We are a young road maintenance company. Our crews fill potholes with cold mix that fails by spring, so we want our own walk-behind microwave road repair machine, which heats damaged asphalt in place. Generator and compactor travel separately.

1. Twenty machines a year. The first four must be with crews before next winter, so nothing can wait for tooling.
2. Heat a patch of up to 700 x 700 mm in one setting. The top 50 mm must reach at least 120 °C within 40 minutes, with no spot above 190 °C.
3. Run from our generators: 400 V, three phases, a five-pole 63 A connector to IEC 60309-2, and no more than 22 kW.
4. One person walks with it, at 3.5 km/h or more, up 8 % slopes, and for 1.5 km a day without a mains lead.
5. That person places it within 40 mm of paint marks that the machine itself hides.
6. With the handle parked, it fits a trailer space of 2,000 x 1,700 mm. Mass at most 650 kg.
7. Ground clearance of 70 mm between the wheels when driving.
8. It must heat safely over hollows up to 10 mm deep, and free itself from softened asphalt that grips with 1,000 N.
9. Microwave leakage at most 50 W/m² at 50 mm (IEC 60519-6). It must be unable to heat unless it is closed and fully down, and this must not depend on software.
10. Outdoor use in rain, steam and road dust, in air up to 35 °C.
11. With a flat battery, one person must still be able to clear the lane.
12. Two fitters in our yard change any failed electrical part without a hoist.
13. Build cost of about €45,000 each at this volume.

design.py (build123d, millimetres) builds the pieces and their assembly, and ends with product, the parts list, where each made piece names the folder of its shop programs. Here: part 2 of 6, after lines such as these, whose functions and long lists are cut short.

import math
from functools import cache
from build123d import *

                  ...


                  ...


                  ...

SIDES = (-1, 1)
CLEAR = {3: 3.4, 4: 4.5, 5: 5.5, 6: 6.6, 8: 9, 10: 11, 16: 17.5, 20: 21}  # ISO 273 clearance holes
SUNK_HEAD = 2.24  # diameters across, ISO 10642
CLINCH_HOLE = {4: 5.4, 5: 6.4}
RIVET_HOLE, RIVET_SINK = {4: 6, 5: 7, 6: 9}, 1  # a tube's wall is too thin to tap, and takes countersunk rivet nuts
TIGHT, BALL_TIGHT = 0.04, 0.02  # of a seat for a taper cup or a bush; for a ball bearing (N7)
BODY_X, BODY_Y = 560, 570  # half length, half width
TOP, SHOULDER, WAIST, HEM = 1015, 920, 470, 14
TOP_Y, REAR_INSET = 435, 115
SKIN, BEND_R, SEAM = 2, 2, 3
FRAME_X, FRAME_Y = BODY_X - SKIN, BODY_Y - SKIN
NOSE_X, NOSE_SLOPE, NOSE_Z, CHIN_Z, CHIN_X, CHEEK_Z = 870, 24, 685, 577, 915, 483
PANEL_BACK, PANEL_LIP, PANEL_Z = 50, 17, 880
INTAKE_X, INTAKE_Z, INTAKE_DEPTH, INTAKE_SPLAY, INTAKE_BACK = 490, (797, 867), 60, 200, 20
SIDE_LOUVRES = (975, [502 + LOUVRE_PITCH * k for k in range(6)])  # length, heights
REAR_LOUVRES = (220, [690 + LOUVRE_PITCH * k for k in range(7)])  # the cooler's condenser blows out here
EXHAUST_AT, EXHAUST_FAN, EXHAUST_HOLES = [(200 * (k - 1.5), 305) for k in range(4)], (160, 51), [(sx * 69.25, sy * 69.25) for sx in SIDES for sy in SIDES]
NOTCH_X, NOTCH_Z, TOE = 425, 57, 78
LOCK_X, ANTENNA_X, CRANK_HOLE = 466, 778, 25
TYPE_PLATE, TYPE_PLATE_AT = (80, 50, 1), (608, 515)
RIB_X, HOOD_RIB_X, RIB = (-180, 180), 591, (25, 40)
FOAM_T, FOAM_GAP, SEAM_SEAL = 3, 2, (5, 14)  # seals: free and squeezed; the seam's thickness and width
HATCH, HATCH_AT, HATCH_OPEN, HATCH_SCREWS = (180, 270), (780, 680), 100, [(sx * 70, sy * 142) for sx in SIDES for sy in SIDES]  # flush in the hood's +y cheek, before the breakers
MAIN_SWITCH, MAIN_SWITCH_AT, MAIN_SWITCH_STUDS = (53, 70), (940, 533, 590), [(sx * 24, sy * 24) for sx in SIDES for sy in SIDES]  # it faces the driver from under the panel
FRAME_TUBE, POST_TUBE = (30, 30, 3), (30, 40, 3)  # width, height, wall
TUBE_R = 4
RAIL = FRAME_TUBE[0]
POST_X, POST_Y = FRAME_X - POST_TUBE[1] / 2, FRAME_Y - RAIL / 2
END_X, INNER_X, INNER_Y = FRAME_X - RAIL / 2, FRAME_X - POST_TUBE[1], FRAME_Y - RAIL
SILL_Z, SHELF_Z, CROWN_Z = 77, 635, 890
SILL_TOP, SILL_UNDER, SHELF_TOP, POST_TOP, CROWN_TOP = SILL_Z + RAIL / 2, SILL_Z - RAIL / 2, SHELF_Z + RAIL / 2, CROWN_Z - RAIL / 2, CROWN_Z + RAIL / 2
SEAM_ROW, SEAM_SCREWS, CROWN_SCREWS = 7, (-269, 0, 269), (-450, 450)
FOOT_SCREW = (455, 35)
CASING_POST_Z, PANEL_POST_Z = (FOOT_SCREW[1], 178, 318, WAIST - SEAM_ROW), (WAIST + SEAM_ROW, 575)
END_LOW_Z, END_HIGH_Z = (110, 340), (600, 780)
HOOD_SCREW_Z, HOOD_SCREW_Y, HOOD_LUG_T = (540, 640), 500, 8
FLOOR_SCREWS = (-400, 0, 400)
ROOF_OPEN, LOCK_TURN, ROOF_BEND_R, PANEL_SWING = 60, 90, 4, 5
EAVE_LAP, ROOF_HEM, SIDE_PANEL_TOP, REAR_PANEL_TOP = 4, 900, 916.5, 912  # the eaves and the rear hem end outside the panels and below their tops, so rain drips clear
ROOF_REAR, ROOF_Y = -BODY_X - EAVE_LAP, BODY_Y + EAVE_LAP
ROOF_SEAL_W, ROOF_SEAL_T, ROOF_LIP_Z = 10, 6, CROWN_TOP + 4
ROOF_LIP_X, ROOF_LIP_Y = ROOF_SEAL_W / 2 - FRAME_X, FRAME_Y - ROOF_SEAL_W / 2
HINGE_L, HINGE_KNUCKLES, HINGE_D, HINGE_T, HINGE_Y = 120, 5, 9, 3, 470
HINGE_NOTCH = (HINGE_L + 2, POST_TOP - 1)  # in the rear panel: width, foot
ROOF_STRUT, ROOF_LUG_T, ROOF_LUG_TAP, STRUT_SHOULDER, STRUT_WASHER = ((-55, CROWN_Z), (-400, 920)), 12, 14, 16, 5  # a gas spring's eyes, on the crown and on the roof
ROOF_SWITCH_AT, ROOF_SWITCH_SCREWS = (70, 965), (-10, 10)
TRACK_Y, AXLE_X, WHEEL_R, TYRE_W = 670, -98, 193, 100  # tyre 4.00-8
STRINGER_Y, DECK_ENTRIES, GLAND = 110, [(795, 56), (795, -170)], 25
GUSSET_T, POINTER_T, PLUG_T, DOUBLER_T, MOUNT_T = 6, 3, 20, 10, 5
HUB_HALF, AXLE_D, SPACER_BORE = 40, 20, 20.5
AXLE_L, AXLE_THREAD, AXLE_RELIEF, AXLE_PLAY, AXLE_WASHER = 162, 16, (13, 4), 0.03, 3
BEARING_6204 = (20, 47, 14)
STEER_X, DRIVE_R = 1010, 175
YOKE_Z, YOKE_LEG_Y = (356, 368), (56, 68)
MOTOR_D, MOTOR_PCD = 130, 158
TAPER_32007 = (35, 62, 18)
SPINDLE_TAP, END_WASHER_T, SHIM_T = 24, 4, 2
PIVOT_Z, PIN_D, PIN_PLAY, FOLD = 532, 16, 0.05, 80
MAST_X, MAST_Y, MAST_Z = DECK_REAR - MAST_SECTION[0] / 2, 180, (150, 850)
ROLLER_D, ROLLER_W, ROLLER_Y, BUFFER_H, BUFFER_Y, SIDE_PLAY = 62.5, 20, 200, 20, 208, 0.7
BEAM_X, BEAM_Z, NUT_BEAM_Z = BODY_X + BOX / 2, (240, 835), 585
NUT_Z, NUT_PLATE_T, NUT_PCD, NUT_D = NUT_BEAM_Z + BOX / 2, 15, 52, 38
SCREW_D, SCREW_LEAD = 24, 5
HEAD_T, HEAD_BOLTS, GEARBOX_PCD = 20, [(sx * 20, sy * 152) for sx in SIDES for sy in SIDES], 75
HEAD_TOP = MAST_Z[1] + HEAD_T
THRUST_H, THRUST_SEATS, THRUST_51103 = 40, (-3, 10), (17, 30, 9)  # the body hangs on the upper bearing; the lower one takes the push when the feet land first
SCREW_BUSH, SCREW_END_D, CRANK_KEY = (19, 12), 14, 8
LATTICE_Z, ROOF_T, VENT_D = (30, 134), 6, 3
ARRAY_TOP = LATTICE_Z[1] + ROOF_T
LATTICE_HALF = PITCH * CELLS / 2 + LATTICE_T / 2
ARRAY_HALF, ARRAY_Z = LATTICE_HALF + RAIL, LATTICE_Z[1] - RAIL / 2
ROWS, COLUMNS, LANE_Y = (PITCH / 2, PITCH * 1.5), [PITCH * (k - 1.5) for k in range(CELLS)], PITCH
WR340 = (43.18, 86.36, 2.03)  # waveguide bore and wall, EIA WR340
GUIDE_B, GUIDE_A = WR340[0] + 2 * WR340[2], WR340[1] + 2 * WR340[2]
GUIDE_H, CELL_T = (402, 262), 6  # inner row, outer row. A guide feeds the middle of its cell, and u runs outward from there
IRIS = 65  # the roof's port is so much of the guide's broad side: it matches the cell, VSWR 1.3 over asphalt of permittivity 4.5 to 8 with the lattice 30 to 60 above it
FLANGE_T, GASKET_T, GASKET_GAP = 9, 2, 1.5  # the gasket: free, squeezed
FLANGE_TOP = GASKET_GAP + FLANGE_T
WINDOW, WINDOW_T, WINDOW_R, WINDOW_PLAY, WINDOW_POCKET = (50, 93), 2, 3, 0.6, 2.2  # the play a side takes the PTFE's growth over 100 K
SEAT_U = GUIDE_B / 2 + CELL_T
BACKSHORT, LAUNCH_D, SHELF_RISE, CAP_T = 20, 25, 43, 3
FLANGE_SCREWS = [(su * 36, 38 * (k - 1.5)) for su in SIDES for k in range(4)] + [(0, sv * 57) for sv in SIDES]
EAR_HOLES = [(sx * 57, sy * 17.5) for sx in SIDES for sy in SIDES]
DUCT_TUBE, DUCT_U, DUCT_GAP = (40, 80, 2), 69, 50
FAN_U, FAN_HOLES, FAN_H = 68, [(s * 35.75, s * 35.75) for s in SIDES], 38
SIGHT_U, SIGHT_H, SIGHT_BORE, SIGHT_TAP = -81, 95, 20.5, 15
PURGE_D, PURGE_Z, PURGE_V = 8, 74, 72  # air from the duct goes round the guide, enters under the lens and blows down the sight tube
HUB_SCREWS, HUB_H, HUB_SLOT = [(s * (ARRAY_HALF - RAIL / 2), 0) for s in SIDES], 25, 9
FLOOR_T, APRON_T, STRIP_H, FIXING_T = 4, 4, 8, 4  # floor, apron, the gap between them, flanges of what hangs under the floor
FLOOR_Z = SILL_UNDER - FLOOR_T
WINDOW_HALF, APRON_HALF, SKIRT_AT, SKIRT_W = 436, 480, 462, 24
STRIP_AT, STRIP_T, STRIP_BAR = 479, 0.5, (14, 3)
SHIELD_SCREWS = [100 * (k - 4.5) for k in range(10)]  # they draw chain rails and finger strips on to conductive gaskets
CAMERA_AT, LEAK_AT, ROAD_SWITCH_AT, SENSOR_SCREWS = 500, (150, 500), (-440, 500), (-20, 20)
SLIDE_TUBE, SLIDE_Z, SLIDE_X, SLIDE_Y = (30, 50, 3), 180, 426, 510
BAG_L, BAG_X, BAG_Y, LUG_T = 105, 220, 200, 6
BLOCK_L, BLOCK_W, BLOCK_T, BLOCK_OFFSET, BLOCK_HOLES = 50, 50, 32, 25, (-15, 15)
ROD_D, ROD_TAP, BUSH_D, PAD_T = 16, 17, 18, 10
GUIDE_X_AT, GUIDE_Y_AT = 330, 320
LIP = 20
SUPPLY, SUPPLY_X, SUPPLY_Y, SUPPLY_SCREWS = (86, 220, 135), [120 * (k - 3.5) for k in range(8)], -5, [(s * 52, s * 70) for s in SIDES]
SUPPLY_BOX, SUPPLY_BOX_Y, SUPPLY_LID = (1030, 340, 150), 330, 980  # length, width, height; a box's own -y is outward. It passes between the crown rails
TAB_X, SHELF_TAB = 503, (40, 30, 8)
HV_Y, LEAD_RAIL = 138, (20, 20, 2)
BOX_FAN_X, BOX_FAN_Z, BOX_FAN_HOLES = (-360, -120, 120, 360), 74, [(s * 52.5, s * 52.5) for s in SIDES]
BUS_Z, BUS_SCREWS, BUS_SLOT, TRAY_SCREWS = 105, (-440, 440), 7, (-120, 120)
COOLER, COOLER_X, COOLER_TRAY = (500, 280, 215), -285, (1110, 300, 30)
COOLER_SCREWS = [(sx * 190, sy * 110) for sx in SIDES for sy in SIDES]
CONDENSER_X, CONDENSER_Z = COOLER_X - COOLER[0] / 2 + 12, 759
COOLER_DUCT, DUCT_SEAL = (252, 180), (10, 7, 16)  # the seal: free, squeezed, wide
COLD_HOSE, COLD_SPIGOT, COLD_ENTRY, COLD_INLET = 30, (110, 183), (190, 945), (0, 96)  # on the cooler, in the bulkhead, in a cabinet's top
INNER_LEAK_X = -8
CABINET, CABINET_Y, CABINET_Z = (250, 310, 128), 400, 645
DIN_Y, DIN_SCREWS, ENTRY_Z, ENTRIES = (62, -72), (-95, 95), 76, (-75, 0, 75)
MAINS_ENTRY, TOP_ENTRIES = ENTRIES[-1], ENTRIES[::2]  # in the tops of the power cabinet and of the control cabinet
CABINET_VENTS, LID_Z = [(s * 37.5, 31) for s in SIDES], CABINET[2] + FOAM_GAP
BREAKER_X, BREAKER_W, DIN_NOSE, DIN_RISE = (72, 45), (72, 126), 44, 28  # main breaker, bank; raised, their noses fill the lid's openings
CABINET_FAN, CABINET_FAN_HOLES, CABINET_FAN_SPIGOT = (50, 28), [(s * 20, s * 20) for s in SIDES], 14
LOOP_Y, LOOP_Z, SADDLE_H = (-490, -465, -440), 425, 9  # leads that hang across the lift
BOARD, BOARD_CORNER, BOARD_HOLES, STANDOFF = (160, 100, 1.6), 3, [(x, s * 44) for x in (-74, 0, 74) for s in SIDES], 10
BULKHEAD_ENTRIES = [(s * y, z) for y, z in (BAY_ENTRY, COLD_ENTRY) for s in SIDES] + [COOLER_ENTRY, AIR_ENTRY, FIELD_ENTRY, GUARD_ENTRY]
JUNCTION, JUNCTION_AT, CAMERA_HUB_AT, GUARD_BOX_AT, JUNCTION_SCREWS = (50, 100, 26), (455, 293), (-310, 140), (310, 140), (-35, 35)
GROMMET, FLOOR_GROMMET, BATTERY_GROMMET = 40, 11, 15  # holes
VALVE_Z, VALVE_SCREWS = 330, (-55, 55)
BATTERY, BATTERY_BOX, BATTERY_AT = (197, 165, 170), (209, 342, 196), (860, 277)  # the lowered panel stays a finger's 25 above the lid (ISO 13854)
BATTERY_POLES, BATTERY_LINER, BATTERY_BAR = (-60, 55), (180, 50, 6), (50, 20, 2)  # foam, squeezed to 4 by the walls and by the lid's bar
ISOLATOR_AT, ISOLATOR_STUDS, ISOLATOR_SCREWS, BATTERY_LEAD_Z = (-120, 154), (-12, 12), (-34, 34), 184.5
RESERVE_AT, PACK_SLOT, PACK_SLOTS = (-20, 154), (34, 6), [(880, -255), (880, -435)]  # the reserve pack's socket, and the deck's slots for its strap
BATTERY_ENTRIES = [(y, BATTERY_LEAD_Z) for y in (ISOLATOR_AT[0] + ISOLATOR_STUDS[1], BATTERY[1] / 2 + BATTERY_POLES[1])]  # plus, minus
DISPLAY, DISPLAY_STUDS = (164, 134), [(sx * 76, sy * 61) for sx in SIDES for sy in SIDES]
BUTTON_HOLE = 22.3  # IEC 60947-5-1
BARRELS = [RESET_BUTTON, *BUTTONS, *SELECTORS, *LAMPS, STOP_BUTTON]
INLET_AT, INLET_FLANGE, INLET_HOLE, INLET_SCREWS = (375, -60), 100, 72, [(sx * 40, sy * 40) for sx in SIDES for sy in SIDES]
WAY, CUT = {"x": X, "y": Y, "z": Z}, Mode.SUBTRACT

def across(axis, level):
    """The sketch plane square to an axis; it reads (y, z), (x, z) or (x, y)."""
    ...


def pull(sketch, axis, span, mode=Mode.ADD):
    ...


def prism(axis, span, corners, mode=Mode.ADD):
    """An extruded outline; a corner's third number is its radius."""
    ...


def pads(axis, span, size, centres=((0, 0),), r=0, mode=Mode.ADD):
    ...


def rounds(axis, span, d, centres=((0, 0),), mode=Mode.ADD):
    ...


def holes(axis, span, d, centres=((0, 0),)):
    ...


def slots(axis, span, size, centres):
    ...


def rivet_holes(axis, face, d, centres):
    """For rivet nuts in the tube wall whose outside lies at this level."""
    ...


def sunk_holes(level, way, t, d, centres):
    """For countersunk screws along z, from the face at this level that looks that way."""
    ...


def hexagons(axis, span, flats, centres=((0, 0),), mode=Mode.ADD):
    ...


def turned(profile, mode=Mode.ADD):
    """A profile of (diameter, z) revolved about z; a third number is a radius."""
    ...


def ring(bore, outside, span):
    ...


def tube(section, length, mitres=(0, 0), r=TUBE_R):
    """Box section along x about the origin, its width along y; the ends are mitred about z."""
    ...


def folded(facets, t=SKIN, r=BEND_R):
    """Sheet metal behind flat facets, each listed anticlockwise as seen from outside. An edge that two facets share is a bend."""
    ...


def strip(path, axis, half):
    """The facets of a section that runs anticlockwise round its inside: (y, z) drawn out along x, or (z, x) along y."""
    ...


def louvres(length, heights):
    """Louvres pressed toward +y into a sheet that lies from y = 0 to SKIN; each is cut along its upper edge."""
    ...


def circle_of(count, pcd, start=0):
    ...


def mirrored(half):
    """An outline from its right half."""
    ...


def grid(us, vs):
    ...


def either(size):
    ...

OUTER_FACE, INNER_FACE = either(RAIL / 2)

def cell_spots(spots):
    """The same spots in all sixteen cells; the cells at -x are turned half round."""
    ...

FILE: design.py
@cache
def make_lattice_roof():
    with BuildPart() as p:
        vents = grid([DUCT_U + 10 * k for k in (-1, 0, 1)], [12 * (k - 2.5) for k in range(6)])  # drying air passes them, microwaves don't
        bores = [(24.3, cell_spots([(SIGHT_U, 0)])), (VENT_D, cell_spots(vents)), (6, cell_spots(FLANGE_SCREWS)), (5, [(x, lane + y) for lane in either(LANE_Y) for x, y in HUB_SCREWS])]  # M6, M5
        with BuildSketch() as s:
            RectangleRounded(2 * ARRAY_HALF, 2 * ARRAY_HALF, 3)
            with Locations(*cell_spots([(0, 0)])):
                Rectangle(WR340[0], IRIS, mode=CUT)
        face = s.sketch.face()
        extrude(Face(face.outer_wire(), [*face.inner_wires(), *(Wire.make_circle(d / 2, Plane((*c, 0))) for d, centres in bores for c in centres)]), ROOF_T, clean=False)
    return p.part


@cache
def make_array_beam():
    with BuildPart() as p:
        tube(FRAME_TUBE, 2 * ARRAY_HALF)
        rivet_holes("y", OUTER_FACE, 6, [(s * GUIDE_Y_AT + x, 0) for s in SIDES for x in BLOCK_HOLES])
    return p.part


@cache
def make_array_bar():
    with BuildPart() as p:
        tube(FRAME_TUBE, 2 * LATTICE_HALF)
    return p.part


@cache
def make_array_apron():
    """Slides on the contact strips and covers the floor's window at full shift."""
    with BuildPart() as p:
        pads("z", (0, APRON_T), (2 * APRON_HALF, 2 * APRON_HALF), r=3)
        pads("z", (0, APRON_T), (2 * LATTICE_HALF + 0.2, 2 * LATTICE_HALF + 0.2), mode=CUT)
    return p.part


@cache
def make_array_lug():
    with BuildPart() as p:
        prism("y", (0, LUG_T), mirrored([(35, ARRAY_TOP - SLIDE_Z), (24, 24, 12)]))
        holes("y", (0, LUG_T), CLEAR[8])
    return p.part


def sight_tube_profile():
    return [(23, -ROOF_T), (24, 0.5 - ROOF_T), (24, 0), (28, 0), (28, SIGHT_H - 0.5), (27, SIGHT_H), (22, SIGHT_H), (22, SIGHT_H - SIGHT_TAP), (SIGHT_BORE, SIGHT_H - SIGHT_TAP), (SIGHT_BORE, -ROOF_T)]


@cache
def make_sight_tube():
    """Too narrow for 2450 MHz. The pyrometer looks down it at the warm side of the cell, which takes 0.8 to 0.9 of the field's peak."""
    with BuildPart() as p:
        turned(sight_tube_profile())  # M22 x 1.5
        holes("x", (-SIGHT_BORE, 0), PURGE_D, [(0, PURGE_Z)])
    return p.part


def waveguide(height):
    span = (FLANGE_TOP, height)
    pads("z", span, (GUIDE_B, GUIDE_A))
    pads("z", span, WR340[:2], mode=CUT)
    holes("x", (0, GUIDE_B), LAUNCH_D, [(0, height - BACKSHORT)])


@cache
def make_tall_guide():
    with BuildPart() as p:
        waveguide(GUIDE_H[0])
    return p.part


@cache
def make_short_guide():
    with BuildPart() as p:
        waveguide(GUIDE_H[1])
    return p.part


def flange(span):
    w, h, wall = DUCT_TUBE
    prism("z", span, [(-47, -69, 6), (DUCT_U + 26, -69, 6), (DUCT_U + 26, 69, 6), (-47, 69, 6)])
    pads("z", span, WR340[:2], mode=CUT)
    pads("z", span, (w - 2 * wall, h - 2 * wall), [(DUCT_U, 0)], mode=CUT)
    holes("z", span, CLEAR[6], FLANGE_SCREWS)


@cache
def make_guide_flange():
    """Its underside is faced after welding. The window is laid into the pocket on the bench, and the gasket shuts it in."""
    with BuildPart() as p:
        flange((0, FLANGE_T))
        pads("z", (0, WINDOW_POCKET), [size + 2 * WINDOW_PLAY for size in WINDOW], r=WINDOW_R + WINDOW_PLAY, mode=CUT)
    return p.part


@cache
def make_guide_gasket():
    """Silicone filled with nickel and graphite, with a conductive adhesive back. It carries the wall current, and keeps steam from between the aluminium and the steel."""
    with BuildPart() as p:
        flange((-GASKET_T, 0))
    return p.part


@cache
def make_guide_cap():
    with BuildPart() as p:
        pads("z", (0, CAP_T), (GUIDE_B - 1, GUIDE_A - 1))
    return p.part


@cache
def make_magnetron_seat():
    with BuildPart() as p:
        prism("x", (-CELL_T, 0), mirrored([(66, -30, 5), (66, 30, 5), (43, SHELF_RISE)]))
        holes("x", (-CELL_T, 0), LAUNCH_D)
        holes("x", (-CELL_T, 0), 4, EAR_HOLES)  # M4
    return p.part


@cache
def make_fan_shelf():
    with BuildPart() as p:
        back, front = SEAT_U - CELL_T - FAN_U, 41
        prism("z", (0, CELL_T), [(back, -43), (front, -43, 5), (front, 43, 5), (back, 43)])
        holes("z", (0, CELL_T), 72)
        pads("z", (0, CELL_T), (front, LAUNCH_D), [(front, 0)], mode=CUT)  # the antenna passes here when a magnetron is lifted out
        holes("z", (0, CELL_T), 12, [(u - FAN_U, v) for u, v in FLANGE_SCREWS if u > 0 and abs(v) < 43])  # a driver reaches the flange's screws
        holes("z", (0, CELL_T), 4, FAN_HOLES)  # M4
    return p.part


DUCT_L = [height - BACKSHORT - DUCT_GAP - FLANGE_TOP for height in GUIDE_H]


def duct(length):
    tube(DUCT_TUBE, length, r=0)
    holes("z", (0, DUCT_TUBE[1]), PURGE_D, [(PURGE_Z - FLANGE_TOP - length / 2, 0)])


@cache
def make_tall_duct():
    with BuildPart() as p:
        duct(DUCT_L[0])
    return p.part


@cache
def make_short_duct():
    with BuildPart() as p:
        duct(DUCT_L[1])
    return p.part


@cache
def make_window():
    with BuildPart() as p:
        pads("z", (0, WINDOW_T), WINDOW, r=WINDOW_R)
    return p.part


def quarters(spots):
    """The same spots at all four sides."""
    return [(round(x * cos(a) - y * sin(a), 6), round(x * sin(a) + y * cos(a), 6)) for a in (0, 90, 180, 270) for x, y in spots]


FLOOR_FIXINGS = grid(FLOOR_SCREWS, either(POST_Y)) + grid(either(END_X), FLOOR_SCREWS)
SKIRT_FIXINGS = quarters(grid(SHIELD_SCREWS, [SKIRT_AT]))
STRIP_FIXINGS = quarters(grid(SHIELD_SCREWS, [STRIP_AT]))
SENSOR_FIXINGS = quarters([(x + s, y) for x, y in (LEAK_AT, (CAMERA_AT - 20, CAMERA_AT), ROAD_SWITCH_AT) for s in SENSOR_SCREWS])
SENSOR_ENTRIES = quarters([(x, 519) for x in (LEAK_AT[0] + 55, CAMERA_AT - 75, ROAD_SWITCH_AT[0] + 55)])


@cache
def make_shield_floor():
    with BuildPart() as p:
        span = (0, FLOOR_T)
        quarter = [(INNER_X - 1, FRAME_Y - MOUNT_T - 1), (INNER_X - 1, INNER_Y - 1), (FRAME_X - 1, INNER_Y - 1)]
        prism("z", span, mirrored(quarter + [(x, -y) for x, y in quarter[::-1]]))
        pads("z", span, (2 * WINDOW_HALF, 2 * WINDOW_HALF), r=5, mode=CUT)
        holes("z", span, CLEAR[6], FLOOR_FIXINGS)
        holes("z", span, 4, SKIRT_FIXINGS + STRIP_FIXINGS + SENSOR_FIXINGS)  # M4
        holes("z", span, FLOOR_GROMMET, SENSOR_ENTRIES)
    return p.part


def mitres(reach):
    """Ends a strip that runs along x on the diagonals of the floor; its origin lies this far from the middle."""
    prism("z", either(FLOOR_Z), mirrored([(reach - 50.25, -50), (reach + 49.75, 50)]), Mode.INTERSECT)


def shield_gasket(reach, width):
    """Silicone sponge filled with nickel and graphite, with a conductive adhesive back. It closes the seam from screw to screw."""
    pads("z", (0, FOAM_T), (2 * reach + width, width))
    mitres(reach)
    holes("z", (0, FOAM_T), CLEAR[4], grid(SHIELD_SCREWS, [0]))


@cache
def make_skirt_gasket():
    with BuildPart() as p:
        shield_gasket(SKIRT_AT, SKIRT_W)
    return p.part


@cache
def make_strip_gasket():
    with BuildPart() as p:
        shield_gasket(STRIP_AT, STRIP_BAR[0])
    return p.part


@cache
def strip_bar_blank():
    with BuildPart() as p:
        pads("z", either(STRIP_BAR[1] / 2), (2 * STRIP_AT + STRIP_BAR[0], STRIP_BAR[0]))
        mitres(STRIP_AT)
    return p.part


@cache
def make_strip_bar():
    """It presses the whole length of a finger strip's foot; the apron passes over its screws."""
    with BuildPart() as p:
        add(strip_bar_blank())
        sunk_holes(STRIP_BAR[1] / 2, 1, STRIP_BAR[1], 4, grid(SHIELD_SCREWS, [0]))
    return p.part


# ======== Casing and hoods. A flat panel lies from y = 0, its outside, to SKIN.
SHEET = (0, SKIN)
CASING_SIDE_SCREWS, GUSSET_SCREWS = grid(either(POST_X), CASING_POST_Z) + grid(SEAM_SCREWS, [WAIST - SEAM_ROW]), grid(either(FOOT_SCREW[0]), [FOOT_SCREW[1]])
CASING_END_SCREWS = grid(either(POST_Y), END_LOW_Z) + grid(SEAM_SCREWS, [WAIST - SEAM_ROW])
SIDE_PANEL_SCREWS = grid(either(POST_X), PANEL_POST_Z) + grid(SEAM_SCREWS, [WAIST + SEAM_ROW])
REAR_PANEL_SCREWS = grid(either(POST_Y), END_HIGH_Z) + grid(SEAM_SCREWS, [WAIST + SEAM_ROW])
SIDE_CROWN_SCREWS, END_CROWN_SCREWS = grid(CROWN_SCREWS, [CROWN_Z]), grid(SEAM_SCREWS, [CROWN_Z])
HOOD_SCREWS, HOOD_PEGS = grid(either(POST_Y), HOOD_SCREW_Z), grid(either(HOOD_SCREW_Y), [CROWN_Z])
CABINET_SCREWS = grid(DIN_SCREWS, DIN_Y)
JUNCTION_PLACES = [(s * JUNCTION_AT[0], JUNCTION_AT[1]) for s in SIDES]
JUNCTION_FIXINGS = [(y + u, z) for y, z in (*JUNCTION_PLACES, CAMERA_HUB_AT, GUARD_BOX_AT) for u in JUNCTION_SCREWS] + [(ROOF_SWITCH_AT[0] + u, ROOF_SWITCH_AT[1]) for u in ROOF_SWITCH_SCREWS]


def casing(half, screws):
    prism("y", SHEET, mirrored([(half, WAIST), (half, HEM, 2), (NOTCH_X, HEM, 2), (NOTCH_X, NOTCH_Z, 5)]))
    holes("y", SHEET, CLEAR[5], screws)


@cache
def make_casing_side():
    with BuildPart() as p:
        casing(BODY_X, CASING_SIDE_SCREWS + GUSSET_SCREWS)
    return p.part


@cache
def make_casing_rear():
    with BuildPart() as p:
        casing(FRAME_Y, CASING_END_SCREWS)
        for u, height in zip([9 * k + 4.5 for k in range(8)], (74, 73, 71, 67, 62, 55, 46, 32)):  # outlets; ISO 13857 allows 6 wide, 16 from the blades
            pads("y", SHEET, (6, height), [(x + s * u, z + t * (height / 2 + 3)) for x, z in EXHAUST_AT for s, t in grid(SIDES, SIDES)], mode=CUT)
        holes("y", SHEET, CLEAR[4], [(x + u, z + v) for x, z in EXHAUST_AT for u, v in EXHAUST_HOLES])
    return p.part


@cache
def make_side_panel():
    with BuildPart() as p:
        pads("y", SHEET, (2 * BODY_X, SIDE_PANEL_TOP - WAIST), [(0, (SIDE_PANEL_TOP + WAIST) / 2)])
        pads("y", SHEET, (2 * INTAKE_X, INTAKE_Z[1] - INTAKE_Z[0]), [(0, sum(INTAKE_Z) / 2)], mode=CUT)
        holes("y", SHEET, CLEAR[5], SIDE_PANEL_SCREWS + SIDE_CROWN_SCREWS)
        louvres(*SIDE_LOUVRES)
    return p.part


@cache
def make_rear_panel():
    with BuildPart() as p:
        pads("y", SHEET, (2 * FRAME_Y, REAR_PANEL_TOP - WAIST), [(0, (REAR_PANEL_TOP + WAIST) / 2)])
        pads("y", SHEET, (HINGE_NOTCH[0], 2 * (REAR_PANEL_TOP - HINGE_NOTCH[1])), grid(either(HINGE_Y), [REAR_PANEL_TOP]), mode=CUT)  # it comes off, and the hinges stay
        holes("y", SHEET, CLEAR[5], REAR_PANEL_SCREWS + END_CROWN_SCREWS)
        louvres(*REAR_LOUVRES)
    return p.part


INTAKE_HALF = (INTAKE_Z[1] - INTAKE_Z[0]) / 2 + SKIN
INTAKE_SECTION = [(1.35, -INTAKE_HALF), (INTAKE_DEPTH, INTAKE_HALF - INTAKE_BACK), (INTAKE_DEPTH, INTAKE_HALF), (0, INTAKE_HALF)]  # the floor's edge meets the panel
INTAKE_ANGLE = math.degrees(math.atan2(INTAKE_DEPTH, INTAKE_SPLAY))


@cache
def make_intake():
    """The recess behind the long slot, with a rising floor and splayed ends. Air leaves it upward, so rain stays out."""
    with BuildPart() as p:
        folded([[(x - math.copysign(y / tan(INTAKE_ANGLE), x), y, z) for x, y, z in facet] for facet in strip(INTAKE_SECTION, "x", INTAKE_X)])
        pads("z", (INTAKE_HALF - SKIN, INTAKE_HALF), (8, 36), grid([16 * (k - 20.5) for k in range(42)], [INTAKE_DEPTH / 2 - 3]), mode=CUT)
    return p.part


@cache
def make_intake_end():
    with BuildPart() as p:
        length = INTAKE_DEPTH / sin(INTAKE_ANGLE)
        prism("x", either(SKIN / 2), [(0, -INTAKE_HALF - 3), (length, INTAKE_HALF - INTAKE_BACK - 3), (length, INTAKE_HALF), (0, INTAKE_HALF)])
    return p.part


def roof_height(y, below=0):
    """How high the chamfer stands at y, or a face that lies so far under it."""
    slope = (TOP - SHOULDER) / (BODY_Y - TOP_Y)
    return TOP - (y - TOP_Y) * slope - below * math.hypot(1, slope)


RIDGE_X, EAVE = REAR_INSET - BODY_X, roof_height(ROOF_Y)
REAR_SLOPE = (TOP - EAVE) / (RIDGE_X - ROOF_REAR)


@cache
def make_roof():
    """The service cover. Each supply lifts out from above; so does each supply box, which lays the magnetrons open. The cooler leaves by the rear."""
    with BuildPart() as p:
        top = [(BODY_X, -TOP_Y, TOP), (BODY_X, TOP_Y, TOP), (RIDGE_X, TOP_Y, TOP), (RIDGE_X, -TOP_Y, TOP)]
        side = [(BODY_X, TOP_Y, TOP), (BODY_X, ROOF_Y, EAVE), (ROOF_REAR, ROOF_Y, EAVE), (RIDGE_X, TOP_Y, TOP)]
        folded([top, side, [(x, -y, z) for x, y, z in side[::-1]]], r=ROOF_BEND_R)
        holes("z", (TOP - SKIN, TOP), BUTTON_HOLE, [(LOCK_X, 0)])
    return p.part


@cache
def make_roof_end():
    """Its lap lies under the roof's top. It is welded into the roof's sloping end and ground flush, and its hem hangs outside the rear panel."""
    with BuildPart() as p:
        high, wide, narrow, lap = TOP - SKIN, ROOF_Y - 2 * SKIN, TOP_Y - SKIN, 14
        ridge = RIDGE_X - SKIN / REAR_SLOPE
        folded([[(ridge, narrow, high), (ROOF_REAR, wide, EAVE), (ROOF_REAR, -wide, EAVE), (ridge, -narrow, high)],
                [(ridge, narrow, high), (ridge, -narrow, high), (ridge + lap, -narrow, high), (ridge + lap, narrow, high)],
                [(ROOF_REAR, y, z) for y, z in mirrored([(wide, EAVE), (wide, ROOF_HEM)])]])
    return p.part


SIDE_LIP_TOP = roof_height(ROOF_LIP_Y + SKIN / 2, SKIN + 0.1)


@cache
def make_side_lip():
    """It stiffens the eave and presses the seal on the crown"""
    with BuildPart() as p:
        rear, front = ROOF_LIP_X + SKIN / 2, FRAME_X - 1
        prism("y", either(SKIN / 2), [(rear, ROOF_LIP_Z), (front, ROOF_LIP_Z), (front, SIDE_LIP_TOP), (rear, SIDE_LIP_TOP)])
    return p.part


@cache
def make_rear_lip():
    with BuildPart() as p:
        half, top = ROOF_LIP_Y + SKIN / 2, EAVE + (ROOF_LIP_X - SKIN / 2 - ROOF_REAR) * REAR_SLOPE - (SKIN + 0.1) * math.hypot(1, REAR_SLOPE)
        prism("x", either(SKIN / 2), mirrored([(half, ROOF_LIP_Z), (half, SIDE_LIP_TOP), (half - 5, top)]))
    return p.part


@cache
def make_roof_rib():
    with BuildPart() as p:
        folded(strip([(RIB[0], 0), (0, 0), (0, -RIB[1])], "x", TOP_Y - 15))
    return p.part


@cache
def roof_lug_blank():
    with BuildPart() as p:
        wall, under = ROOF_LIP_Y - SKIN / 2 - INNER_Y, lambda y: (y, roof_height(INNER_Y + y, SKIN + 0.05) - ROOF_STRUT[1][1])
        prism("x", either(ROOF_LUG_T / 2), [(0, -8), (wall, -8), under(wall), under(0)])
    return p.part


@cache
def make_roof_lug():
    with BuildPart() as p:
        add(roof_lug_blank())
        holes("y", (0, ROOF_LUG_TAP), 6)  # M6
        holes("y", (0, ROOF_LUG_TAP + 3), 5)
    return p.part


@cache
def make_roof_seal():
    """Three lie end to side round the crown, from the bulkhead and back to it"""
    with BuildPart() as p:
        pads("z", (0, ROOF_SEAL_T), (2 * FRAME_X, ROOF_SEAL_W))
    return p.part


@cache
def make_bulkhead():
    """The casing's front wall. Its toe lies over the road; its top flange carries the roof and takes the lock's cam."""
    with BuildPart() as p:
        foot, top = HEM, TOP - SKIN
        half = [(FRAME_Y, foot), (FRAME_Y, roof_height(FRAME_Y, 3)), (TOP_Y, roof_height(TOP_Y, 3) - 3), (TOP_Y - 10, top - 8), (TOP_Y - 10, top)]
        folded([[(0, y, z) for y, z in mirrored(half)],
                [(0, TOP_Y - 10, top), (-40, TOP_Y - 10, top), (-40, 10 - TOP_Y, top), (0, 10 - TOP_Y, top)],
                [(0, FRAME_Y, foot), (0, -FRAME_Y, foot), (TOE, -FRAME_Y, foot), (TOE, FRAME_Y, foot)]])
        span = (-SKIN, 0)
        holes("x", span, CLEAR[5], CASING_END_SCREWS + END_CROWN_SCREWS + HOOD_SCREWS + grid(VALVE_SCREWS, [VALVE_Z]) + JUNCTION_FIXINGS)
        holes("x", span, RIVET_HOLE[5], HOOD_PEGS)
        holes("x", span, CLEAR[10], grid(either(POST_Y), BEAM_Z))
        holes("x", span, CLINCH_HOLE[5], [(s * CABINET_Y + y, CABINET_Z + z) for s in SIDES for y, z in CABINET_SCREWS])
        holes("x", span, GROMMET, BULKHEAD_ENTRIES)
        holes("z", (top - SKIN, top), 12, [(-SKIN - 18, ROOF_SWITCH_AT[0])])  # for the roof switch's plunger
    return p.part


@cache
def make_seam_seal():
    """Closed-cell foam on the bulkhead. The hood's edge squeezes it, and rain runs off over the shoulders, outside the cabinets"""
    with BuildPart() as p:
        arch = lambda inset: [(BODY_Y - inset, POST_TOP), (BODY_Y - inset, roof_height(BODY_Y - inset, inset)), (TOP_Y - inset / 3, TOP - inset)]
        prism("x", (0, SEAM_SEAL[0]), mirrored(arch(0.5)) + mirrored(arch(SEAM_SEAL[1]))[::-1])
    return p.part


def nose_x(z):
    return NOSE_X + (TOP - z) * tan(NOSE_SLOPE)


@cache
def make_front_hood():
    with BuildPart() as p:
        back = BODY_X + SEAM
        top = [(back, -TOP_Y, TOP), (NOSE_X, -TOP_Y, TOP), (NOSE_X, TOP_Y, TOP), (back, TOP_Y, TOP)]
        side = [[(back, TOP_Y, TOP), (NOSE_X, TOP_Y, TOP), (nose_x(SHOULDER), BODY_Y, SHOULDER), (back, BODY_Y, SHOULDER)],
                [(x, BODY_Y, z) for x, z in ((back, SHOULDER), (nose_x(SHOULDER), SHOULDER), (nose_x(NOSE_Z), NOSE_Z), (nose_x(NOSE_Z), CHIN_Z), (CHIN_X, CHEEK_Z), (back, CHEEK_Z))]]
        folded([top, *side, *[[(x, -y, z) for x, y, z in facet[::-1]] for facet in side]])
        holes("z", (TOP - SKIN, TOP), 12.5, [(ANTENNA_X, 0)])
        holes("z", (TOP - SKIN, TOP), CRANK_HOLE, [(MAST_X, 0)])
        cheek = (FRAME_Y, BODY_Y)
        pads("y", cheek, HATCH, [HATCH_AT], r=6, mode=CUT)
        holes("y", cheek, CLEAR[4], [(HATCH_AT[0] + u, HATCH_AT[1] + v) for u, v in HATCH_SCREWS])
    return p.part


@cache
def make_front_panel():
    """It lies in its own xy plane, with the display's middle at the origin."""
    with BuildPart() as p:
        up = lambda z: (z - PANEL_Z) / cos(NOSE_SLOPE)
        side, low = FRAME_Y - 0.2, up(NOSE_Z)
        lip = (low - PANEL_LIP * cos(NOSE_SLOPE), -PANEL_LIP * sin(NOSE_SLOPE))
        half = [(side, low), (side, up(roof_height(side, SKIN + 0.3))), (TOP_Y - 1, up(TOP - SKIN - 0.2))]
        folded([[(x, y, 0) for x, y in mirrored(half)], [(side, low, 0), (-side, low, 0), (-side, *lip), (side, *lip)]])
        span = (-SKIN, 0)
        pads("z", span, (DISPLAY[0] - 24, DISPLAY[1] - 24), r=2, mode=CUT)
        holes("z", span, CLEAR[4], DISPLAY_STUDS)
        holes("z", span, BUTTON_HOLE, BARRELS)
        holes("z", span, INLET_HOLE, [INLET_AT])
        holes("z", span, CLEAR[5], [(INLET_AT[0] + x, INLET_AT[1] + y) for x, y in INLET_SCREWS])
    return p.part


@cache
def make_hood_lug():
    with BuildPart() as p:
        half = (HOOD_SCREW_Z[1] - HOOD_SCREW_Z[0]) / 2
        pads("x", (0, HOOD_LUG_T), (RAIL, 2 * half + 60), r=2)
        holes("x", (0, HOOD_LUG_T), CLEAR[6], grid([0], either(half)))
    return p.part


@cache
def make_shoulder_lug():
    with BuildPart() as p:
        under = lambda y: (y - HOOD_SCREW_Y, roof_height(y, SKIN + 0.2) - CROWN_Z)
        prism("x", either(HOOD_LUG_T / 2), [(-20, -18, 4), (FRAME_Y - HOOD_SCREW_Y, -18), (FRAME_Y - HOOD_SCREW_Y, SHOULDER - 4 - CROWN_Z), under(FRAME_Y - 4), under(HOOD_SCREW_Y - 20)])
        holes("x", either(HOOD_LUG_T / 2), 5)  # M5; the screw in it is a peg
    return p.part


SWITCH_PLATE_T = 4


@cache
def make_switch_plate():
    """It lies between the hood's screws, so that the long key passes it"""
    with BuildPart() as p:
        span, half = (-SWITCH_PLATE_T, 0), FRAME_Y - MAIN_SWITCH_AT[1]
        prism("z", span, [(-half, -38, 8), (half, -38), (half, 38), (-half, 38, 8)])
        holes("z", span, MAIN_SWITCH[0] + 1)
        holes("z", span, CLEAR[4], MAIN_SWITCH_STUDS)
    return p.part


@cache
def make_type_plate():
    with BuildPart() as p:
        pads("z", (0, TYPE_PLATE[2]), TYPE_PLATE[:2], r=3)
    return p.part


DUCT_LENGTH = FRAME_X + CONDENSER_X - DUCT_SEAL[1]


@cache
def make_cooler_duct():
    """Two of these lead the condenser's air to the rear louvres"""
    with BuildPart() as p:
        w, h = [size / 2 for size in COOLER_DUCT]
        folded(strip([(-w, -h), (w, -h), (w, h - SKIN)], "x", DUCT_LENGTH / 2))
    return p.part


@cache
def make_duct_seal():
    with BuildPart() as p:
        span = (-DUCT_SEAL[0], 0)
        pads("x", span, [size + 12 for size in COOLER_DUCT])
        pads("x", span, [size + 12 - 2 * DUCT_SEAL[2] for size in COOLER_DUCT], mode=CUT)
    return p.part


# ======== Boxes for the electrics: lipped trays along x, and their lids
def lid_screws(size, length=None):
    return grid(either((length or size[0]) / 2 - 35), either(size[1] / 2 - LIP / 2 - 3))

def tray(size, length=None):
    half, h = size[1] / 2, size[2]
    folded(strip([(LIP + 2 - half, h), (-half, h), (-half, 0), (half, 0), (half, h), (half - LIP - 2, h)], "x", size[0] / 2))
    holes("z", (h - SKIN, h), CLINCH_HOLE[4], lid_screws(size, length))


def lid():
    end, drop = CABINET[0] / 2 + FOAM_GAP + SKIN, 1 - LID_Z
    folded(strip([(drop, -end), (SKIN, -end), (SKIN, end), (drop, end)], "y", CABINET[1] / 2))
    holes("z", SHEET, CLEAR[4], lid_screws(CABINET))


SUPPLY_FIXINGS = [(x + u, SUPPLY_Y + v) for x in SUPPLY_X for u, v in SUPPLY_SCREWS]


@cache
def make_supply_tray():
    with BuildPart() as p:
        outer, inner = (-SUPPLY_BOX[1] / 2, SKIN - SUPPLY_BOX[1] / 2), (SUPPLY_BOX[1] / 2 - SKIN, SUPPLY_BOX[1] / 2)
        tray(SUPPLY_BOX, SUPPLY_LID)
        holes("z", SHEET, CLINCH_HOLE[4], SUPPLY_FIXINGS)
        holes("z", SHEET, GROMMET, grid(SUPPLY_X, [HV_Y]))  # a magnetron lead's plug passes
        holes("z", SHEET, CLEAR[6], grid(either(TAB_X), TRAY_SCREWS))
        for u, height in ((0, 112), (11, 110), (22, 102), (33, 86), (44, 62)):  # finger guards
            pads("y", outer, (8, height), [(x + du, BOX_FAN_Z) for x in BOX_FAN_X for du in {-u, u}], mode=CUT)
        holes("y", outer, CLEAR[4], [(x + u, BOX_FAN_Z - v) for x in BOX_FAN_X for u, v in BOX_FAN_HOLES])
        slots("y", inner, (BUS_SLOT, CLEAR[4]), grid(BUS_SCREWS, [BUS_Z]))  # room for the long bar's tolerance and its growth when warm
    return p.part


@cache
def make_supply_lid():
    with BuildPart() as p:
        end, side, flap, drop = SUPPLY_LID / 2, SUPPLY_BOX[1] / 2, SUPPLY_BOX[1] / 2 - LIP - 25, SKIN + 4 - SUPPLY_BOX[2]
        half = [(end - 10, -side), (end - 10, -flap), (end, -flap), (end, flap), (end - 10, flap), (end - 10, side)]
        folded([[(x, y, SKIN) for x, y in mirrored(half)], *[[(s * end, s * flap, SKIN), (s * end, -s * flap, SKIN), (s * end, -s * flap, drop), (s * end, s * flap, drop)] for s in SIDES]])
        holes("z", SHEET, CLEAR[4], lid_screws(SUPPLY_BOX, SUPPLY_LID))
        pads("z", SHEET, (8, 60), grid([20 * (k - 21.5) for k in range(44)], [110]), mode=CUT)  # air outlet
    return p.part


@cache
def make_cooler_tray():
    with BuildPart() as p:
        half, h = COOLER_TRAY[1] / 2, COOLER_TRAY[2]
        folded(strip([(-half, h), (-half, 0), (half, 0), (half, h)], "x", COOLER_TRAY[0] / 2))
        holes("z", SHEET, CLEAR[6], grid(either(END_X), TRAY_SCREWS) + [(COOLER_X + x, y) for x, y in COOLER_SCREWS])
        pads("z", SHEET, (400, 220), [(220, 0)], r=15, mode=CUT)  # the cooled air falls to the magnetrons
        holes("z", SHEET, CLINCH_HOLE[4], grid([INNER_LEAK_X], SENSOR_SCREWS))
    return p.part


def cabinet():
    """A fan on its top draws cold air from the cooler and presses it out by two filter vents underneath."""
    tray(CABINET)
    holes("z", SHEET, CLEAR[5], CABINET_SCREWS)
    holes("y", (-CABINET[1], 0), GROMMET, grid(ENTRIES, [ENTRY_Z]) + CABINET_VENTS)
    holes("y", (0, CABINET[1]), GROMMET, [COLD_INLET])
    holes("y", (0, CABINET[1]), CLINCH_HOLE[4], [(COLD_INLET[0] + u, COLD_INLET[1] - v) for u, v in CABINET_FAN_HOLES])


@cache
def make_power_cabinet():
    with BuildPart() as p:
        cabinet()
        holes("y", (0, CABINET[1]), GLAND + 0.5, [(MAINS_ENTRY, ENTRY_Z)])
    return p.part


@cache
def make_control_cabinet():
    with BuildPart() as p:
        cabinet()
        holes("y", (0, CABINET[1]), GROMMET, grid(TOP_ENTRIES, [ENTRY_Z]))
        holes("z", SHEET, 4.2, [(x, DIN_Y[1] + y) for x, y in BOARD_HOLES])
    return p.part


@cache
def make_cabinet_lid():
    with BuildPart() as p:
        lid()
    return p.part


BREAKER_OPENINGS = [(width + 2, DIN_NOSE + 2) for width in BREAKER_W]
WINDOW_SCREWS = [grid(either(width / 2 + 8), either(24)) for width in BREAKER_W]


@cache
def make_breaker_lid():
    """The breakers are tested and reset under its windows; their noses leave a gap of 1, and no terminal can be touched."""
    with BuildPart() as p:
        lid()
        for x, y, opening, screws in zip(BREAKER_X, DIN_Y, BREAKER_OPENINGS, WINDOW_SCREWS):
            pads("z", SHEET, opening, [(x, y)], r=2, mode=CUT)
            holes("z", SHEET, CLEAR[4], [(x + u, y + v) for u, v in screws])
    return p.part


@cache
def make_lid_gasket():
    with BuildPart() as p:
        pads("z", (-FOAM_T, 0), (CABINET[0], LIP - 2))
        holes("z", (-FOAM_T, 0), CLEAR[4], [(x, 0) for x, y in lid_screws(CABINET) if y > 0])
    return p.part


@cache
def make_end_gasket():
    with BuildPart() as p:
        pads("x", (-FOAM_T, 0), (CABINET[1], CABINET[2] - FOAM_T + FOAM_GAP), [(0, (CABINET[2] - FOAM_T + FOAM_GAP) / 2)])
    return p.part


BATTERY_HALF = BATTERY_BOX[1] / 2
BATTERY_SCREWS = grid(either(BATTERY_BOX[0] / 2 - 35), either(BATTERY_HALF + LIP / 2 + 3))


@cache
def make_battery_box():
    with BuildPart() as p:
        under = BATTERY_BOX[2] - SKIN
        folded(strip(mirrored([(BATTERY_HALF + LIP + 2, under), (BATTERY_HALF, under), (BATTERY_HALF, 0)])[::-1], "x", BATTERY_BOX[0] / 2))
        holes("z", (under, under + SKIN), CLINCH_HOLE[4], BATTERY_SCREWS)
    return p.part


def battery_wall(spots):
    prism("x", either(SKIN / 2), mirrored([(BATTERY_HALF - SKIN, SKIN, BEND_R), (BATTERY_HALF - SKIN, BATTERY_BOX[2])]))
    holes("x", either(SKIN / 2), BATTERY_GROMMET, spots)


@cache
def make_battery_front():
    with BuildPart() as p:
        battery_wall([(middle + y, BATTERY_LEAD_Z) for middle in (ISOLATOR_AT[0], RESERVE_AT[0]) for y in ISOLATOR_STUDS])
        holes("x", either(SKIN / 2), CLINCH_HOLE[4], [(middle + y, z) for middle, z in (ISOLATOR_AT, RESERVE_AT) for y in ISOLATOR_SCREWS])
    return p.part


@cache
def make_battery_back():
    with BuildPart() as p:
        battery_wall(BATTERY_ENTRIES)
        pads("x", either(SKIN / 2), (50, 5), grid((-60, 0, 60), [BATTERY_BOX[2] - 10]), mode=CUT)  # charging gas leaves here
    return p.part


@cache
def make_battery_lid():
    with BuildPart() as p:
        pads("z", SHEET, (BATTERY_BOX[0] + 4, BATTERY_BOX[1] + 2 * LIP + 4), r=4)
        holes("z", SHEET, CLEAR[4], BATTERY_SCREWS)
    return p.part


@cache
def make_battery_bar():
    with BuildPart() as p:
        tube(BATTERY_BAR, BATTERY_LINER[0])
    return p.part


@cache
def make_battery_liner():
    with BuildPart() as p:
        pads("z", (0, BATTERY_LINER[2]), BATTERY_LINER[:2])
    return p.part


@cache
def make_control_board():
    with BuildPart() as p:
        pads("z", (0, BOARD[2]), BOARD[:2], r=BOARD_CORNER)
        holes("z", (0, BOARD[2]), 3.2, BOARD_HOLES)
    return p.part


# ======== Standard parts
CAP_HEAD = {3: (5.5, 2.5), 4: (7, 3), 5: (8.5, 4), 6: (10, 5), 8: (13, 6), 10: (16, 8)}  # across, key
BUTTON_HEAD = {4: (7.6, 2.2, 2.5), 5: (9.5, 2.75, 3), 6: (10.5, 3.3, 4), 8: (14, 4.4, 5)}  # across, high, key
HEXAGON = {4: (7, 2.8, 3.2), 5: (8, 3.5, 4.7), 8: (13, 5.3, 6.8), 10: (16, 6.4, 8.4), 12: (18, 7.5, 10.8), 16: (24, 10, 14.8), 20: (30, 12.5, 18)}  # flats, head, nut
WASHER = {8: (8.4, 23, 4), 10: (10.5, 20, 2), 16: (17, 30, AXLE_WASHER), 20: (21, 37, AXLE_WASHER)}


@cache
def make_cap_screw(d, length):
    with BuildPart() as p:
        turned([(0, -length), (d, -length), (d, 0), (CAP_HEAD[d][0], 0), (CAP_HEAD[d][0], d), (0, d)])
        hexagons("z", (0.45 * d, d), CAP_HEAD[d][1], mode=CUT)
    return p.part


@cache
def make_button_screw(d, length):
    with BuildPart() as p:
        head, high, key = BUTTON_HEAD[d]
        turned([(0, -length), (d, -length), (d, 0), (head, 0), (head, 0.15 * high), (0.9 * head, 0.4 * high), (0.7 * head, 0.75 * high), (1.25 * key, high), (0, high)])
        hexagons("z", (0.4 * high, high), key, mode=CUT)
    return p.part


@cache
def make_countersunk_screw(d, length):
    with BuildPart() as p:
        head = SUNK_HEAD * d
        turned([(0, -length), (d, -length), (d, (d - head) / 2), (head, 0), (0, 0)])
        hexagons("z", (-0.37 * d, 0), {4: 2.5, 10: 6}[d], mode=CUT)
    return p.part


@cache
def make_hex_bolt(d, length):
    with BuildPart() as p:
        hexagons("z", (0, HEXAGON[d][1]), HEXAGON[d][0])
        rounds("z", (-length, 0), d)
    return p.part


@cache
def make_nut(d):
    with BuildPart() as p:
        hexagons("z", (0, HEXAGON[d][2]), HEXAGON[d][0])
        holes("z", (0, 2 * d), d)
    return p.part


@cache
def make_lock_nut(d):
    with BuildPart() as p:
        flats, _, high = HEXAGON[d]
        hexagons("z", (0, high), flats)
        turned([(0, high), (0.94 * flats, high), (0.8 * flats, high + 0.3 * d), (0, high + 0.3 * d)])
        holes("z", (0, 2 * d), d)
    return p.part


@cache
def make_washer(d):
    with BuildPart() as p:
        ring(*WASHER[d][:2], (0, WASHER[d][2]))
    return p.part


@cache
def make_clinch_nut(d):
    with BuildPart() as p:
        body = {4: 7.9, 5: 8.7}[d]
        turned([(d, -0.9), (CLINCH_HOLE[d], -0.9), (CLINCH_HOLE[d], 0), (body, 0), (body, 2), (d, 2)])
    return p.part


RIVET_NUT_L = {4: 11, 5: 12, 6: 15}


@cache
def make_rivet_nut(d):
    """As set in a tube's wall."""
    with BuildPart() as p:
        hole, wall, end = RIVET_HOLE[d], FRAME_TUBE[2], -RIVET_NUT_L[d]
        turned([(d + 0.6, 0), (hole + 2 * RIVET_SINK, 0), (hole, -RIVET_SINK), (hole, -wall), (hole + 1.5, -wall), (hole + 1.5, -4.5), (hole, -4.5), (hole, end), (d, end), (d, -5), (d + 0.6, -5)])
    return p.part


@cache
def make_axle_nut():
    with BuildPart() as p:
        hexagons("z", (0, 11), 24)
        turned([(0, 11), (23, 11), (23, 16, 2.5), (0, 16)])
        holes("z", (0, 16), AXLE_THREAD)
    return p.part


@cache
def make_shim_pack():
    with BuildPart() as p:
        ring(13, 19, (0, SHIM_T))
    return p.part


@cache
def make_standoff():
    with BuildPart() as p:
        ring(3, 4.2, (0, STANDOFF))
    return p.part


@cache
def make_e_clip():
    with BuildPart() as p:
        ring(12, 23, (0, 1.3))
        pads("z", (0, 1.3), (12, 10), [(6, 0)], mode=CUT)
    return p.part


@cache
def make_bearing_inner():
    with BuildPart() as p:
        ring(BEARING_6204[0], 28.6, (0, BEARING_6204[2]))
    return p.part


@cache
def make_bearing_outer():
    with BuildPart() as p:
        ring(29.2, BEARING_6204[1], (0, BEARING_6204[2]))
    return p.part


@cache
def make_taper_cone():
    with BuildPart() as p:
        bore, _, width = TAPER_32007
        turned([(bore, 0), (56, 0), (56, 4), (48, width), (bore, width)])
    return p.part


@cache
def make_taper_cup():
    with BuildPart() as p:
        _, outside, width = TAPER_32007
        turned([(56.1, 4), (outside, 4), (outside, width), (48.1, width)])
    return p.part


@cache
def make_lip_seal():
    with BuildPart() as p:
        turned([(45, 0), (TAPER_32007[1], 0), (TAPER_32007[1], 7), (58, 7), (58, 2), (49, 2), (47, 6), (45, 6)])
    return p.part


@cache
def make_thrust_seat():
    with BuildPart() as p:
        ring(THRUST_51103[0] + 1, THRUST_51103[1], (0, 6.25))
    return p.part


@cache
def make_thrust_washer():
    with BuildPart() as p:
        ring(THRUST_51103[0], THRUST_51103[1] - 0.2, (6.3, THRUST_51103[2]))
    return p.part


@cache
def make_screw_bush():
    with BuildPart() as p:
        ring(THRUST_51103[0] + 0.05, SCREW_BUSH[0] + TIGHT, (0, SCREW_BUSH[1]))
    return p.part


@cache
def make_pivot_bush():
    with BuildPart() as p:
        turned([(PIN_D, -16), (18 + TIGHT, -16), (18 + TIGHT, 0), (24, 0), (24, 1), (PIN_D, 1)])
    return p.part


@cache
def make_slide_bush():
    with BuildPart() as p:
        ring(ROD_D, BUSH_D + 2 * TIGHT, either(BLOCK_L / 2))
    return p.part


@cache
def make_strut_spacer():
    with BuildPart() as p:
        ring(8.2, 13, (0, 19.8))
    return p.part


SCREW_KEY, SCREW_KEY_Z, SCREW_KEY_SEAT = (5, 5, 40), 72, SCREW_END_D / 2 - 3


@cache
def make_screw_key():
    with BuildPart() as p:
        width, height, length = SCREW_KEY
        with BuildSketch(across("x", 0)) as s:
            SlotOverall(length, width, rotation=90)
        pull(s, "x", (0, height))
    return p.part


@cache
def make_slotted_nut():
    with BuildPart() as p:
        ring(THRUST_51103[0], 28, (0, 8.7))
        pads("z", (0, 5.5), (4, 4), circle_of(4, 28), mode=CUT)
    return p.part


@cache
def make_eye_bolt():
    with BuildPart() as p:
        with Locations((0, 0, 30.5)):
            Torus(24.5, 7, rotation=(90, 0, 0))
        pads("z", (-5, 1), (60, 60), mode=CUT)
        turned([(0, -27), (16, -27), (16, 0), (35, 0), (35, 7), (24, 11), (0, 11)])
    return p.part


@cache
def make_buffer():
    with BuildPart() as p:
        turned([(0, -10), (6, -10), (6, 0), (20, 0), (20, BUFFER_H, 2), (0, BUFFER_H)])
    return p.part


@cache
def make_foot():
    with BuildPart() as p:
        w, h, wall = POST_TUBE
        pads("z", (0, HEM), (h, w), r=TUBE_R)
        pads("z", (HEM, HEM + 14), (h - 2 * wall + 1, w - 2 * wall + 0.8), r=2)
    return p.part


def grommet(hole, barb, t=SKIN):
    turned([(hole - 6, -2), (hole - 1, -2), (barb, -0.5), (barb, 0), (hole, 0), (hole, t), (hole + 4, t), (hole + 4, t + 2), (hole - 6, t + 2)])


@cache
def make_grommet():
    with BuildPart() as p:
        grommet(GROMMET, GROMMET + 3)
    return p.part


@cache
def make_floor_grommet():
    with BuildPart() as p:
        grommet(FLOOR_GROMMET, FLOOR_GROMMET + 1.5, FLOOR_T)
    return p.part


@cache
def make_battery_grommet():
    with BuildPart() as p:
        grommet(BATTERY_GROMMET, BATTERY_GROMMET + 2)
    return p.part


@cache
def make_filter_vent():
    with BuildPart() as p:
        grommet(GROMMET, GROMMET + 3)
        pads("z", (SKIN, SKIN + 2), (2, GROMMET), grid((-10, -5, 0, 5, 10), [0]))
    return p.part


@cache
def make_crank_cap():
    """It comes out for the hand crank, which sets the machine on its wheels when the battery is flat."""
    with BuildPart() as p:
        turned([(0, 14), (CRANK_HOLE - 6, 14), (CRANK_HOLE - 6, -5), (CRANK_HOLE - 1, -5), (CRANK_HOLE + 2, -2.5), (CRANK_HOLE + 2, -SKIN), (CRANK_HOLE, -SKIN), (CRANK_HOLE, 0), (50, 0), (47, 17, 5), (0, 18)])
    return p.part


@cache
def make_gland():
    with BuildPart() as p:
        turned([(0, -11), (GLAND, -11), (GLAND, 0), (30, 0), (30, 18), (22, 25), (0, 25)])
        hexagons("z", (0, 5), 30)
        holes("z", (-11, 25), 15)
    return p.part


@cache
def make_gland_nut():
    with BuildPart() as p:
        hexagons("z", (0, 6), 32)
        holes("z", (0, 6), GLAND)
    return p.part


EARTH_LUG = 7  # where the ring terminal lies


@cache
def make_earth_stud():
    with BuildPart() as p:
        rounds("z", (0, 3), 20)
        rounds("z", (0, 16), 6)
        hexagons("z", (0, 12), 10)
        rounds("z", (EARTH_LUG - 2, EARTH_LUG + 1), 14)
    return p.part


def make_panel_earth_stud():
    return make_earth_stud()


@cache
def make_cable_saddle():
    """The cable runs along x."""
    with BuildPart() as p:
        pads("z", (0, 3), (24, 18), r=3)
        rounds("x", either(4), 14, [(0, SADDLE_H)])
        holes("x", either(4), 10.5, [(0, SADDLE_H)])
    return p.part


@cache
def make_white_reflector():
    with BuildPart() as p:
        pads("z", (0, 3), (42, 104), r=20)
    return p.part


@cache
def make_red_reflector():
    with BuildPart() as p:
        pads("z", (0, 3), (42, 98), r=4)
    return p.part


# ======== Bought wheels and drives
RIM_D, RIM_HALF = 208, 34


@cache
def make_tyre():
    with BuildPart() as p:
        d, half = 2 * WHEEL_R, TYRE_W / 2
        turned([(RIM_D, -RIM_HALF), (228, -RIM_HALF), (290, -half - 2, 60), (d - 8, 8 - half, 26), (d, -8), (d, 8), (d - 8, half - 8, 26), (290, half + 2, 60), (228, RIM_HALF), (RIM_D, RIM_HALF)])
        for side in SIDES:
            with PolarLocations(WHEEL_R, 36, 5 * (side > 0)):
                with Locations((0, 0, side * 30)):
                    Box(24, 5, 36, mode=CUT)
    return p.part


@cache
def make_rim():
    with BuildPart() as p:
        seat, width = BEARING_6204[1] - BALL_TIGHT, BEARING_6204[2]
        half = [(40, HUB_HALF - width), (seat, HUB_HALF - width), (seat, HUB_HALF), (54, HUB_HALF), (54, 24), (100, 20), (128, 3), (178, 3), (RIM_D - 8, RIM_HALF + 4), (226, RIM_HALF + 6), (226, RIM_HALF), (RIM_D, RIM_HALF)]
        turned(half + [(d, -z) for d, z in half[::-1]])
        hexagons("z", either(9), 13, circle_of(4, 152, 10))
    return p.part


@cache
def make_drive_tyre():
    with BuildPart() as p:
        d, half = 2 * DRIVE_R, TYRE_W / 2
        turned([(232, -half), (d, -half, 14), (d, half, 14), (232, half)])
        for side in SIDES:
            with PolarLocations(DRIVE_R, 18, 10 * (side > 0) + 5):
                with Locations(Location((0, 0, side * 32), (side * 25, 0, 0))):
                    Box(24, 20, 56, mode=CUT)
    return p.part


@cache
def make_drive_hub():
    """Its own z is the machine's y."""
    with BuildPart() as p:
        turned([(0, -52), (130, -52), (150, -36), (216, -36), (224, -48), (232, -48), (232, 42), (120.2, 42), (120.2, -25), (0, -25)])
        hexagons("z", (-44, -36), 13, circle_of(6, 184))
    return p.part


@cache
def make_gear_cap():
    with BuildPart() as p:
        turned([(0, -104), (60, -104), (96, -98, 4), (96, -52), (0, -52)])
        rounds("z", (-106, -98), 9, circle_of(8, 76))
    return p.part


@cache
def make_drive_motor():
    with BuildPart() as p:
        face = YOKE_LEG_Y[0]
        turned([(0, -24.8), (120, -24.8), (120, face - 12), (178, face - 12), (178, face), (MOTOR_D, face), (MOTOR_D, 168), (MOTOR_D - 12, 174), (0, 174)])
        holes("z", (face - 12, face), 8, circle_of(6, MOTOR_PCD))
    return p.part


@cache
def make_drive_brake():
    with BuildPart() as p:
        turned([(0, 174), (104, 174), (104, 212, 6), (0, 212)])
        rounds("z", (212, 217), 9, circle_of(3, 76, 30))
    return p.part


@cache
def make_brake_lever():
    with BuildPart() as p:
        rounds("y", (-62, -52), 8, [(0, 190)])
        rounds("y", (-140, -62), 20, [(0, 190)])
        fillet(p.edges().group_by(Axis.Y)[0], 6)
    return p.part


WORM_X, WORM_WHEEL, GEARBOX_H, LIFT_MOTOR_END = 40, (31, 47), 78, 215


@cache
def make_lift_gearmotor():
    with BuildPart() as p:
        pads("z", (0, GEARBOX_H), (120, 96), [(15, 0)], r=14)
        rounds("z", (-2.5, 0), 59.95)
        rounds("y", (48, LIFT_MOTOR_END), 76, [(WORM_X, GEARBOX_H / 2)])
        holes("z", (-3, GEARBOX_H), 30.1)
        holes("z", (WORM_WHEEL[0] - 0.05, WORM_WHEEL[1] + 0.05), 65)
        holes("z", (0, 14), 6, circle_of(4, GEARBOX_PCD, 45))
    return p.part


@cache
def make_lift_output():
    with BuildPart() as p:
        ring(SCREW_END_D, 30, (0, GEARBOX_H))
        ring(30, 64, WORM_WHEEL)
        pads("z", (0, GEARBOX_H), (9.3, SCREW_KEY[0]), [(4.65, 0)], mode=CUT)
    return p.part


@cache
def make_lift_screw():
    """Its origin is on top of the mast head. The journal lies inside the thread's core of 18.5. The hand crank goes into the top end, and lifts the body in 24 turns."""
    with BuildPart() as p:
        foot, shoulder, journal, end = NUT_Z - 30 - HEAD_TOP, THRUST_SEATS[0] - THRUST_51103[2], THRUST_51103[0], SCREW_END_D
        turned([(0, foot), (SCREW_D - 4, foot), (SCREW_D, foot + 2), (SCREW_D, shoulder), (journal, shoulder), (journal, 30), (end, 30), (end, 109), (end - 2, 110), (0, 110)])
        hexagons("z", (98, 110), CRANK_KEY, mode=CUT)
        with BuildSketch(across("x", SCREW_KEY_SEAT)) as seat:
            with Locations((0, SCREW_KEY_Z)):
                SlotOverall(SCREW_KEY[2], SCREW_KEY[0], rotation=90)
        pull(seat, "x", (0, 5), CUT)
    return p.part


@cache
def make_lift_nut():
    with BuildPart() as p:
        turned([(SCREW_D + 0.1, -12), (66, -12), (66, 0), (NUT_D, 0), (NUT_D, 35), (NUT_D - 2, 36), (SCREW_D + 0.1, 36)])
        holes("z", (-12, 0), CLEAR[6], circle_of(4, NUT_PCD, 45))
    return p.part


BELLOWS_L = MAST_Z[1] - NUT_Z - NUT_PLATE_T


@cache
def make_bellows():
    with BuildPart() as p:
        folds = [(44 + 14 * (k % 2), BELLOWS_L * k / 30) for k in range(31)]
        turned(folds + [(d - 3, z) for d, z in folds[::-1]])
    return p.part
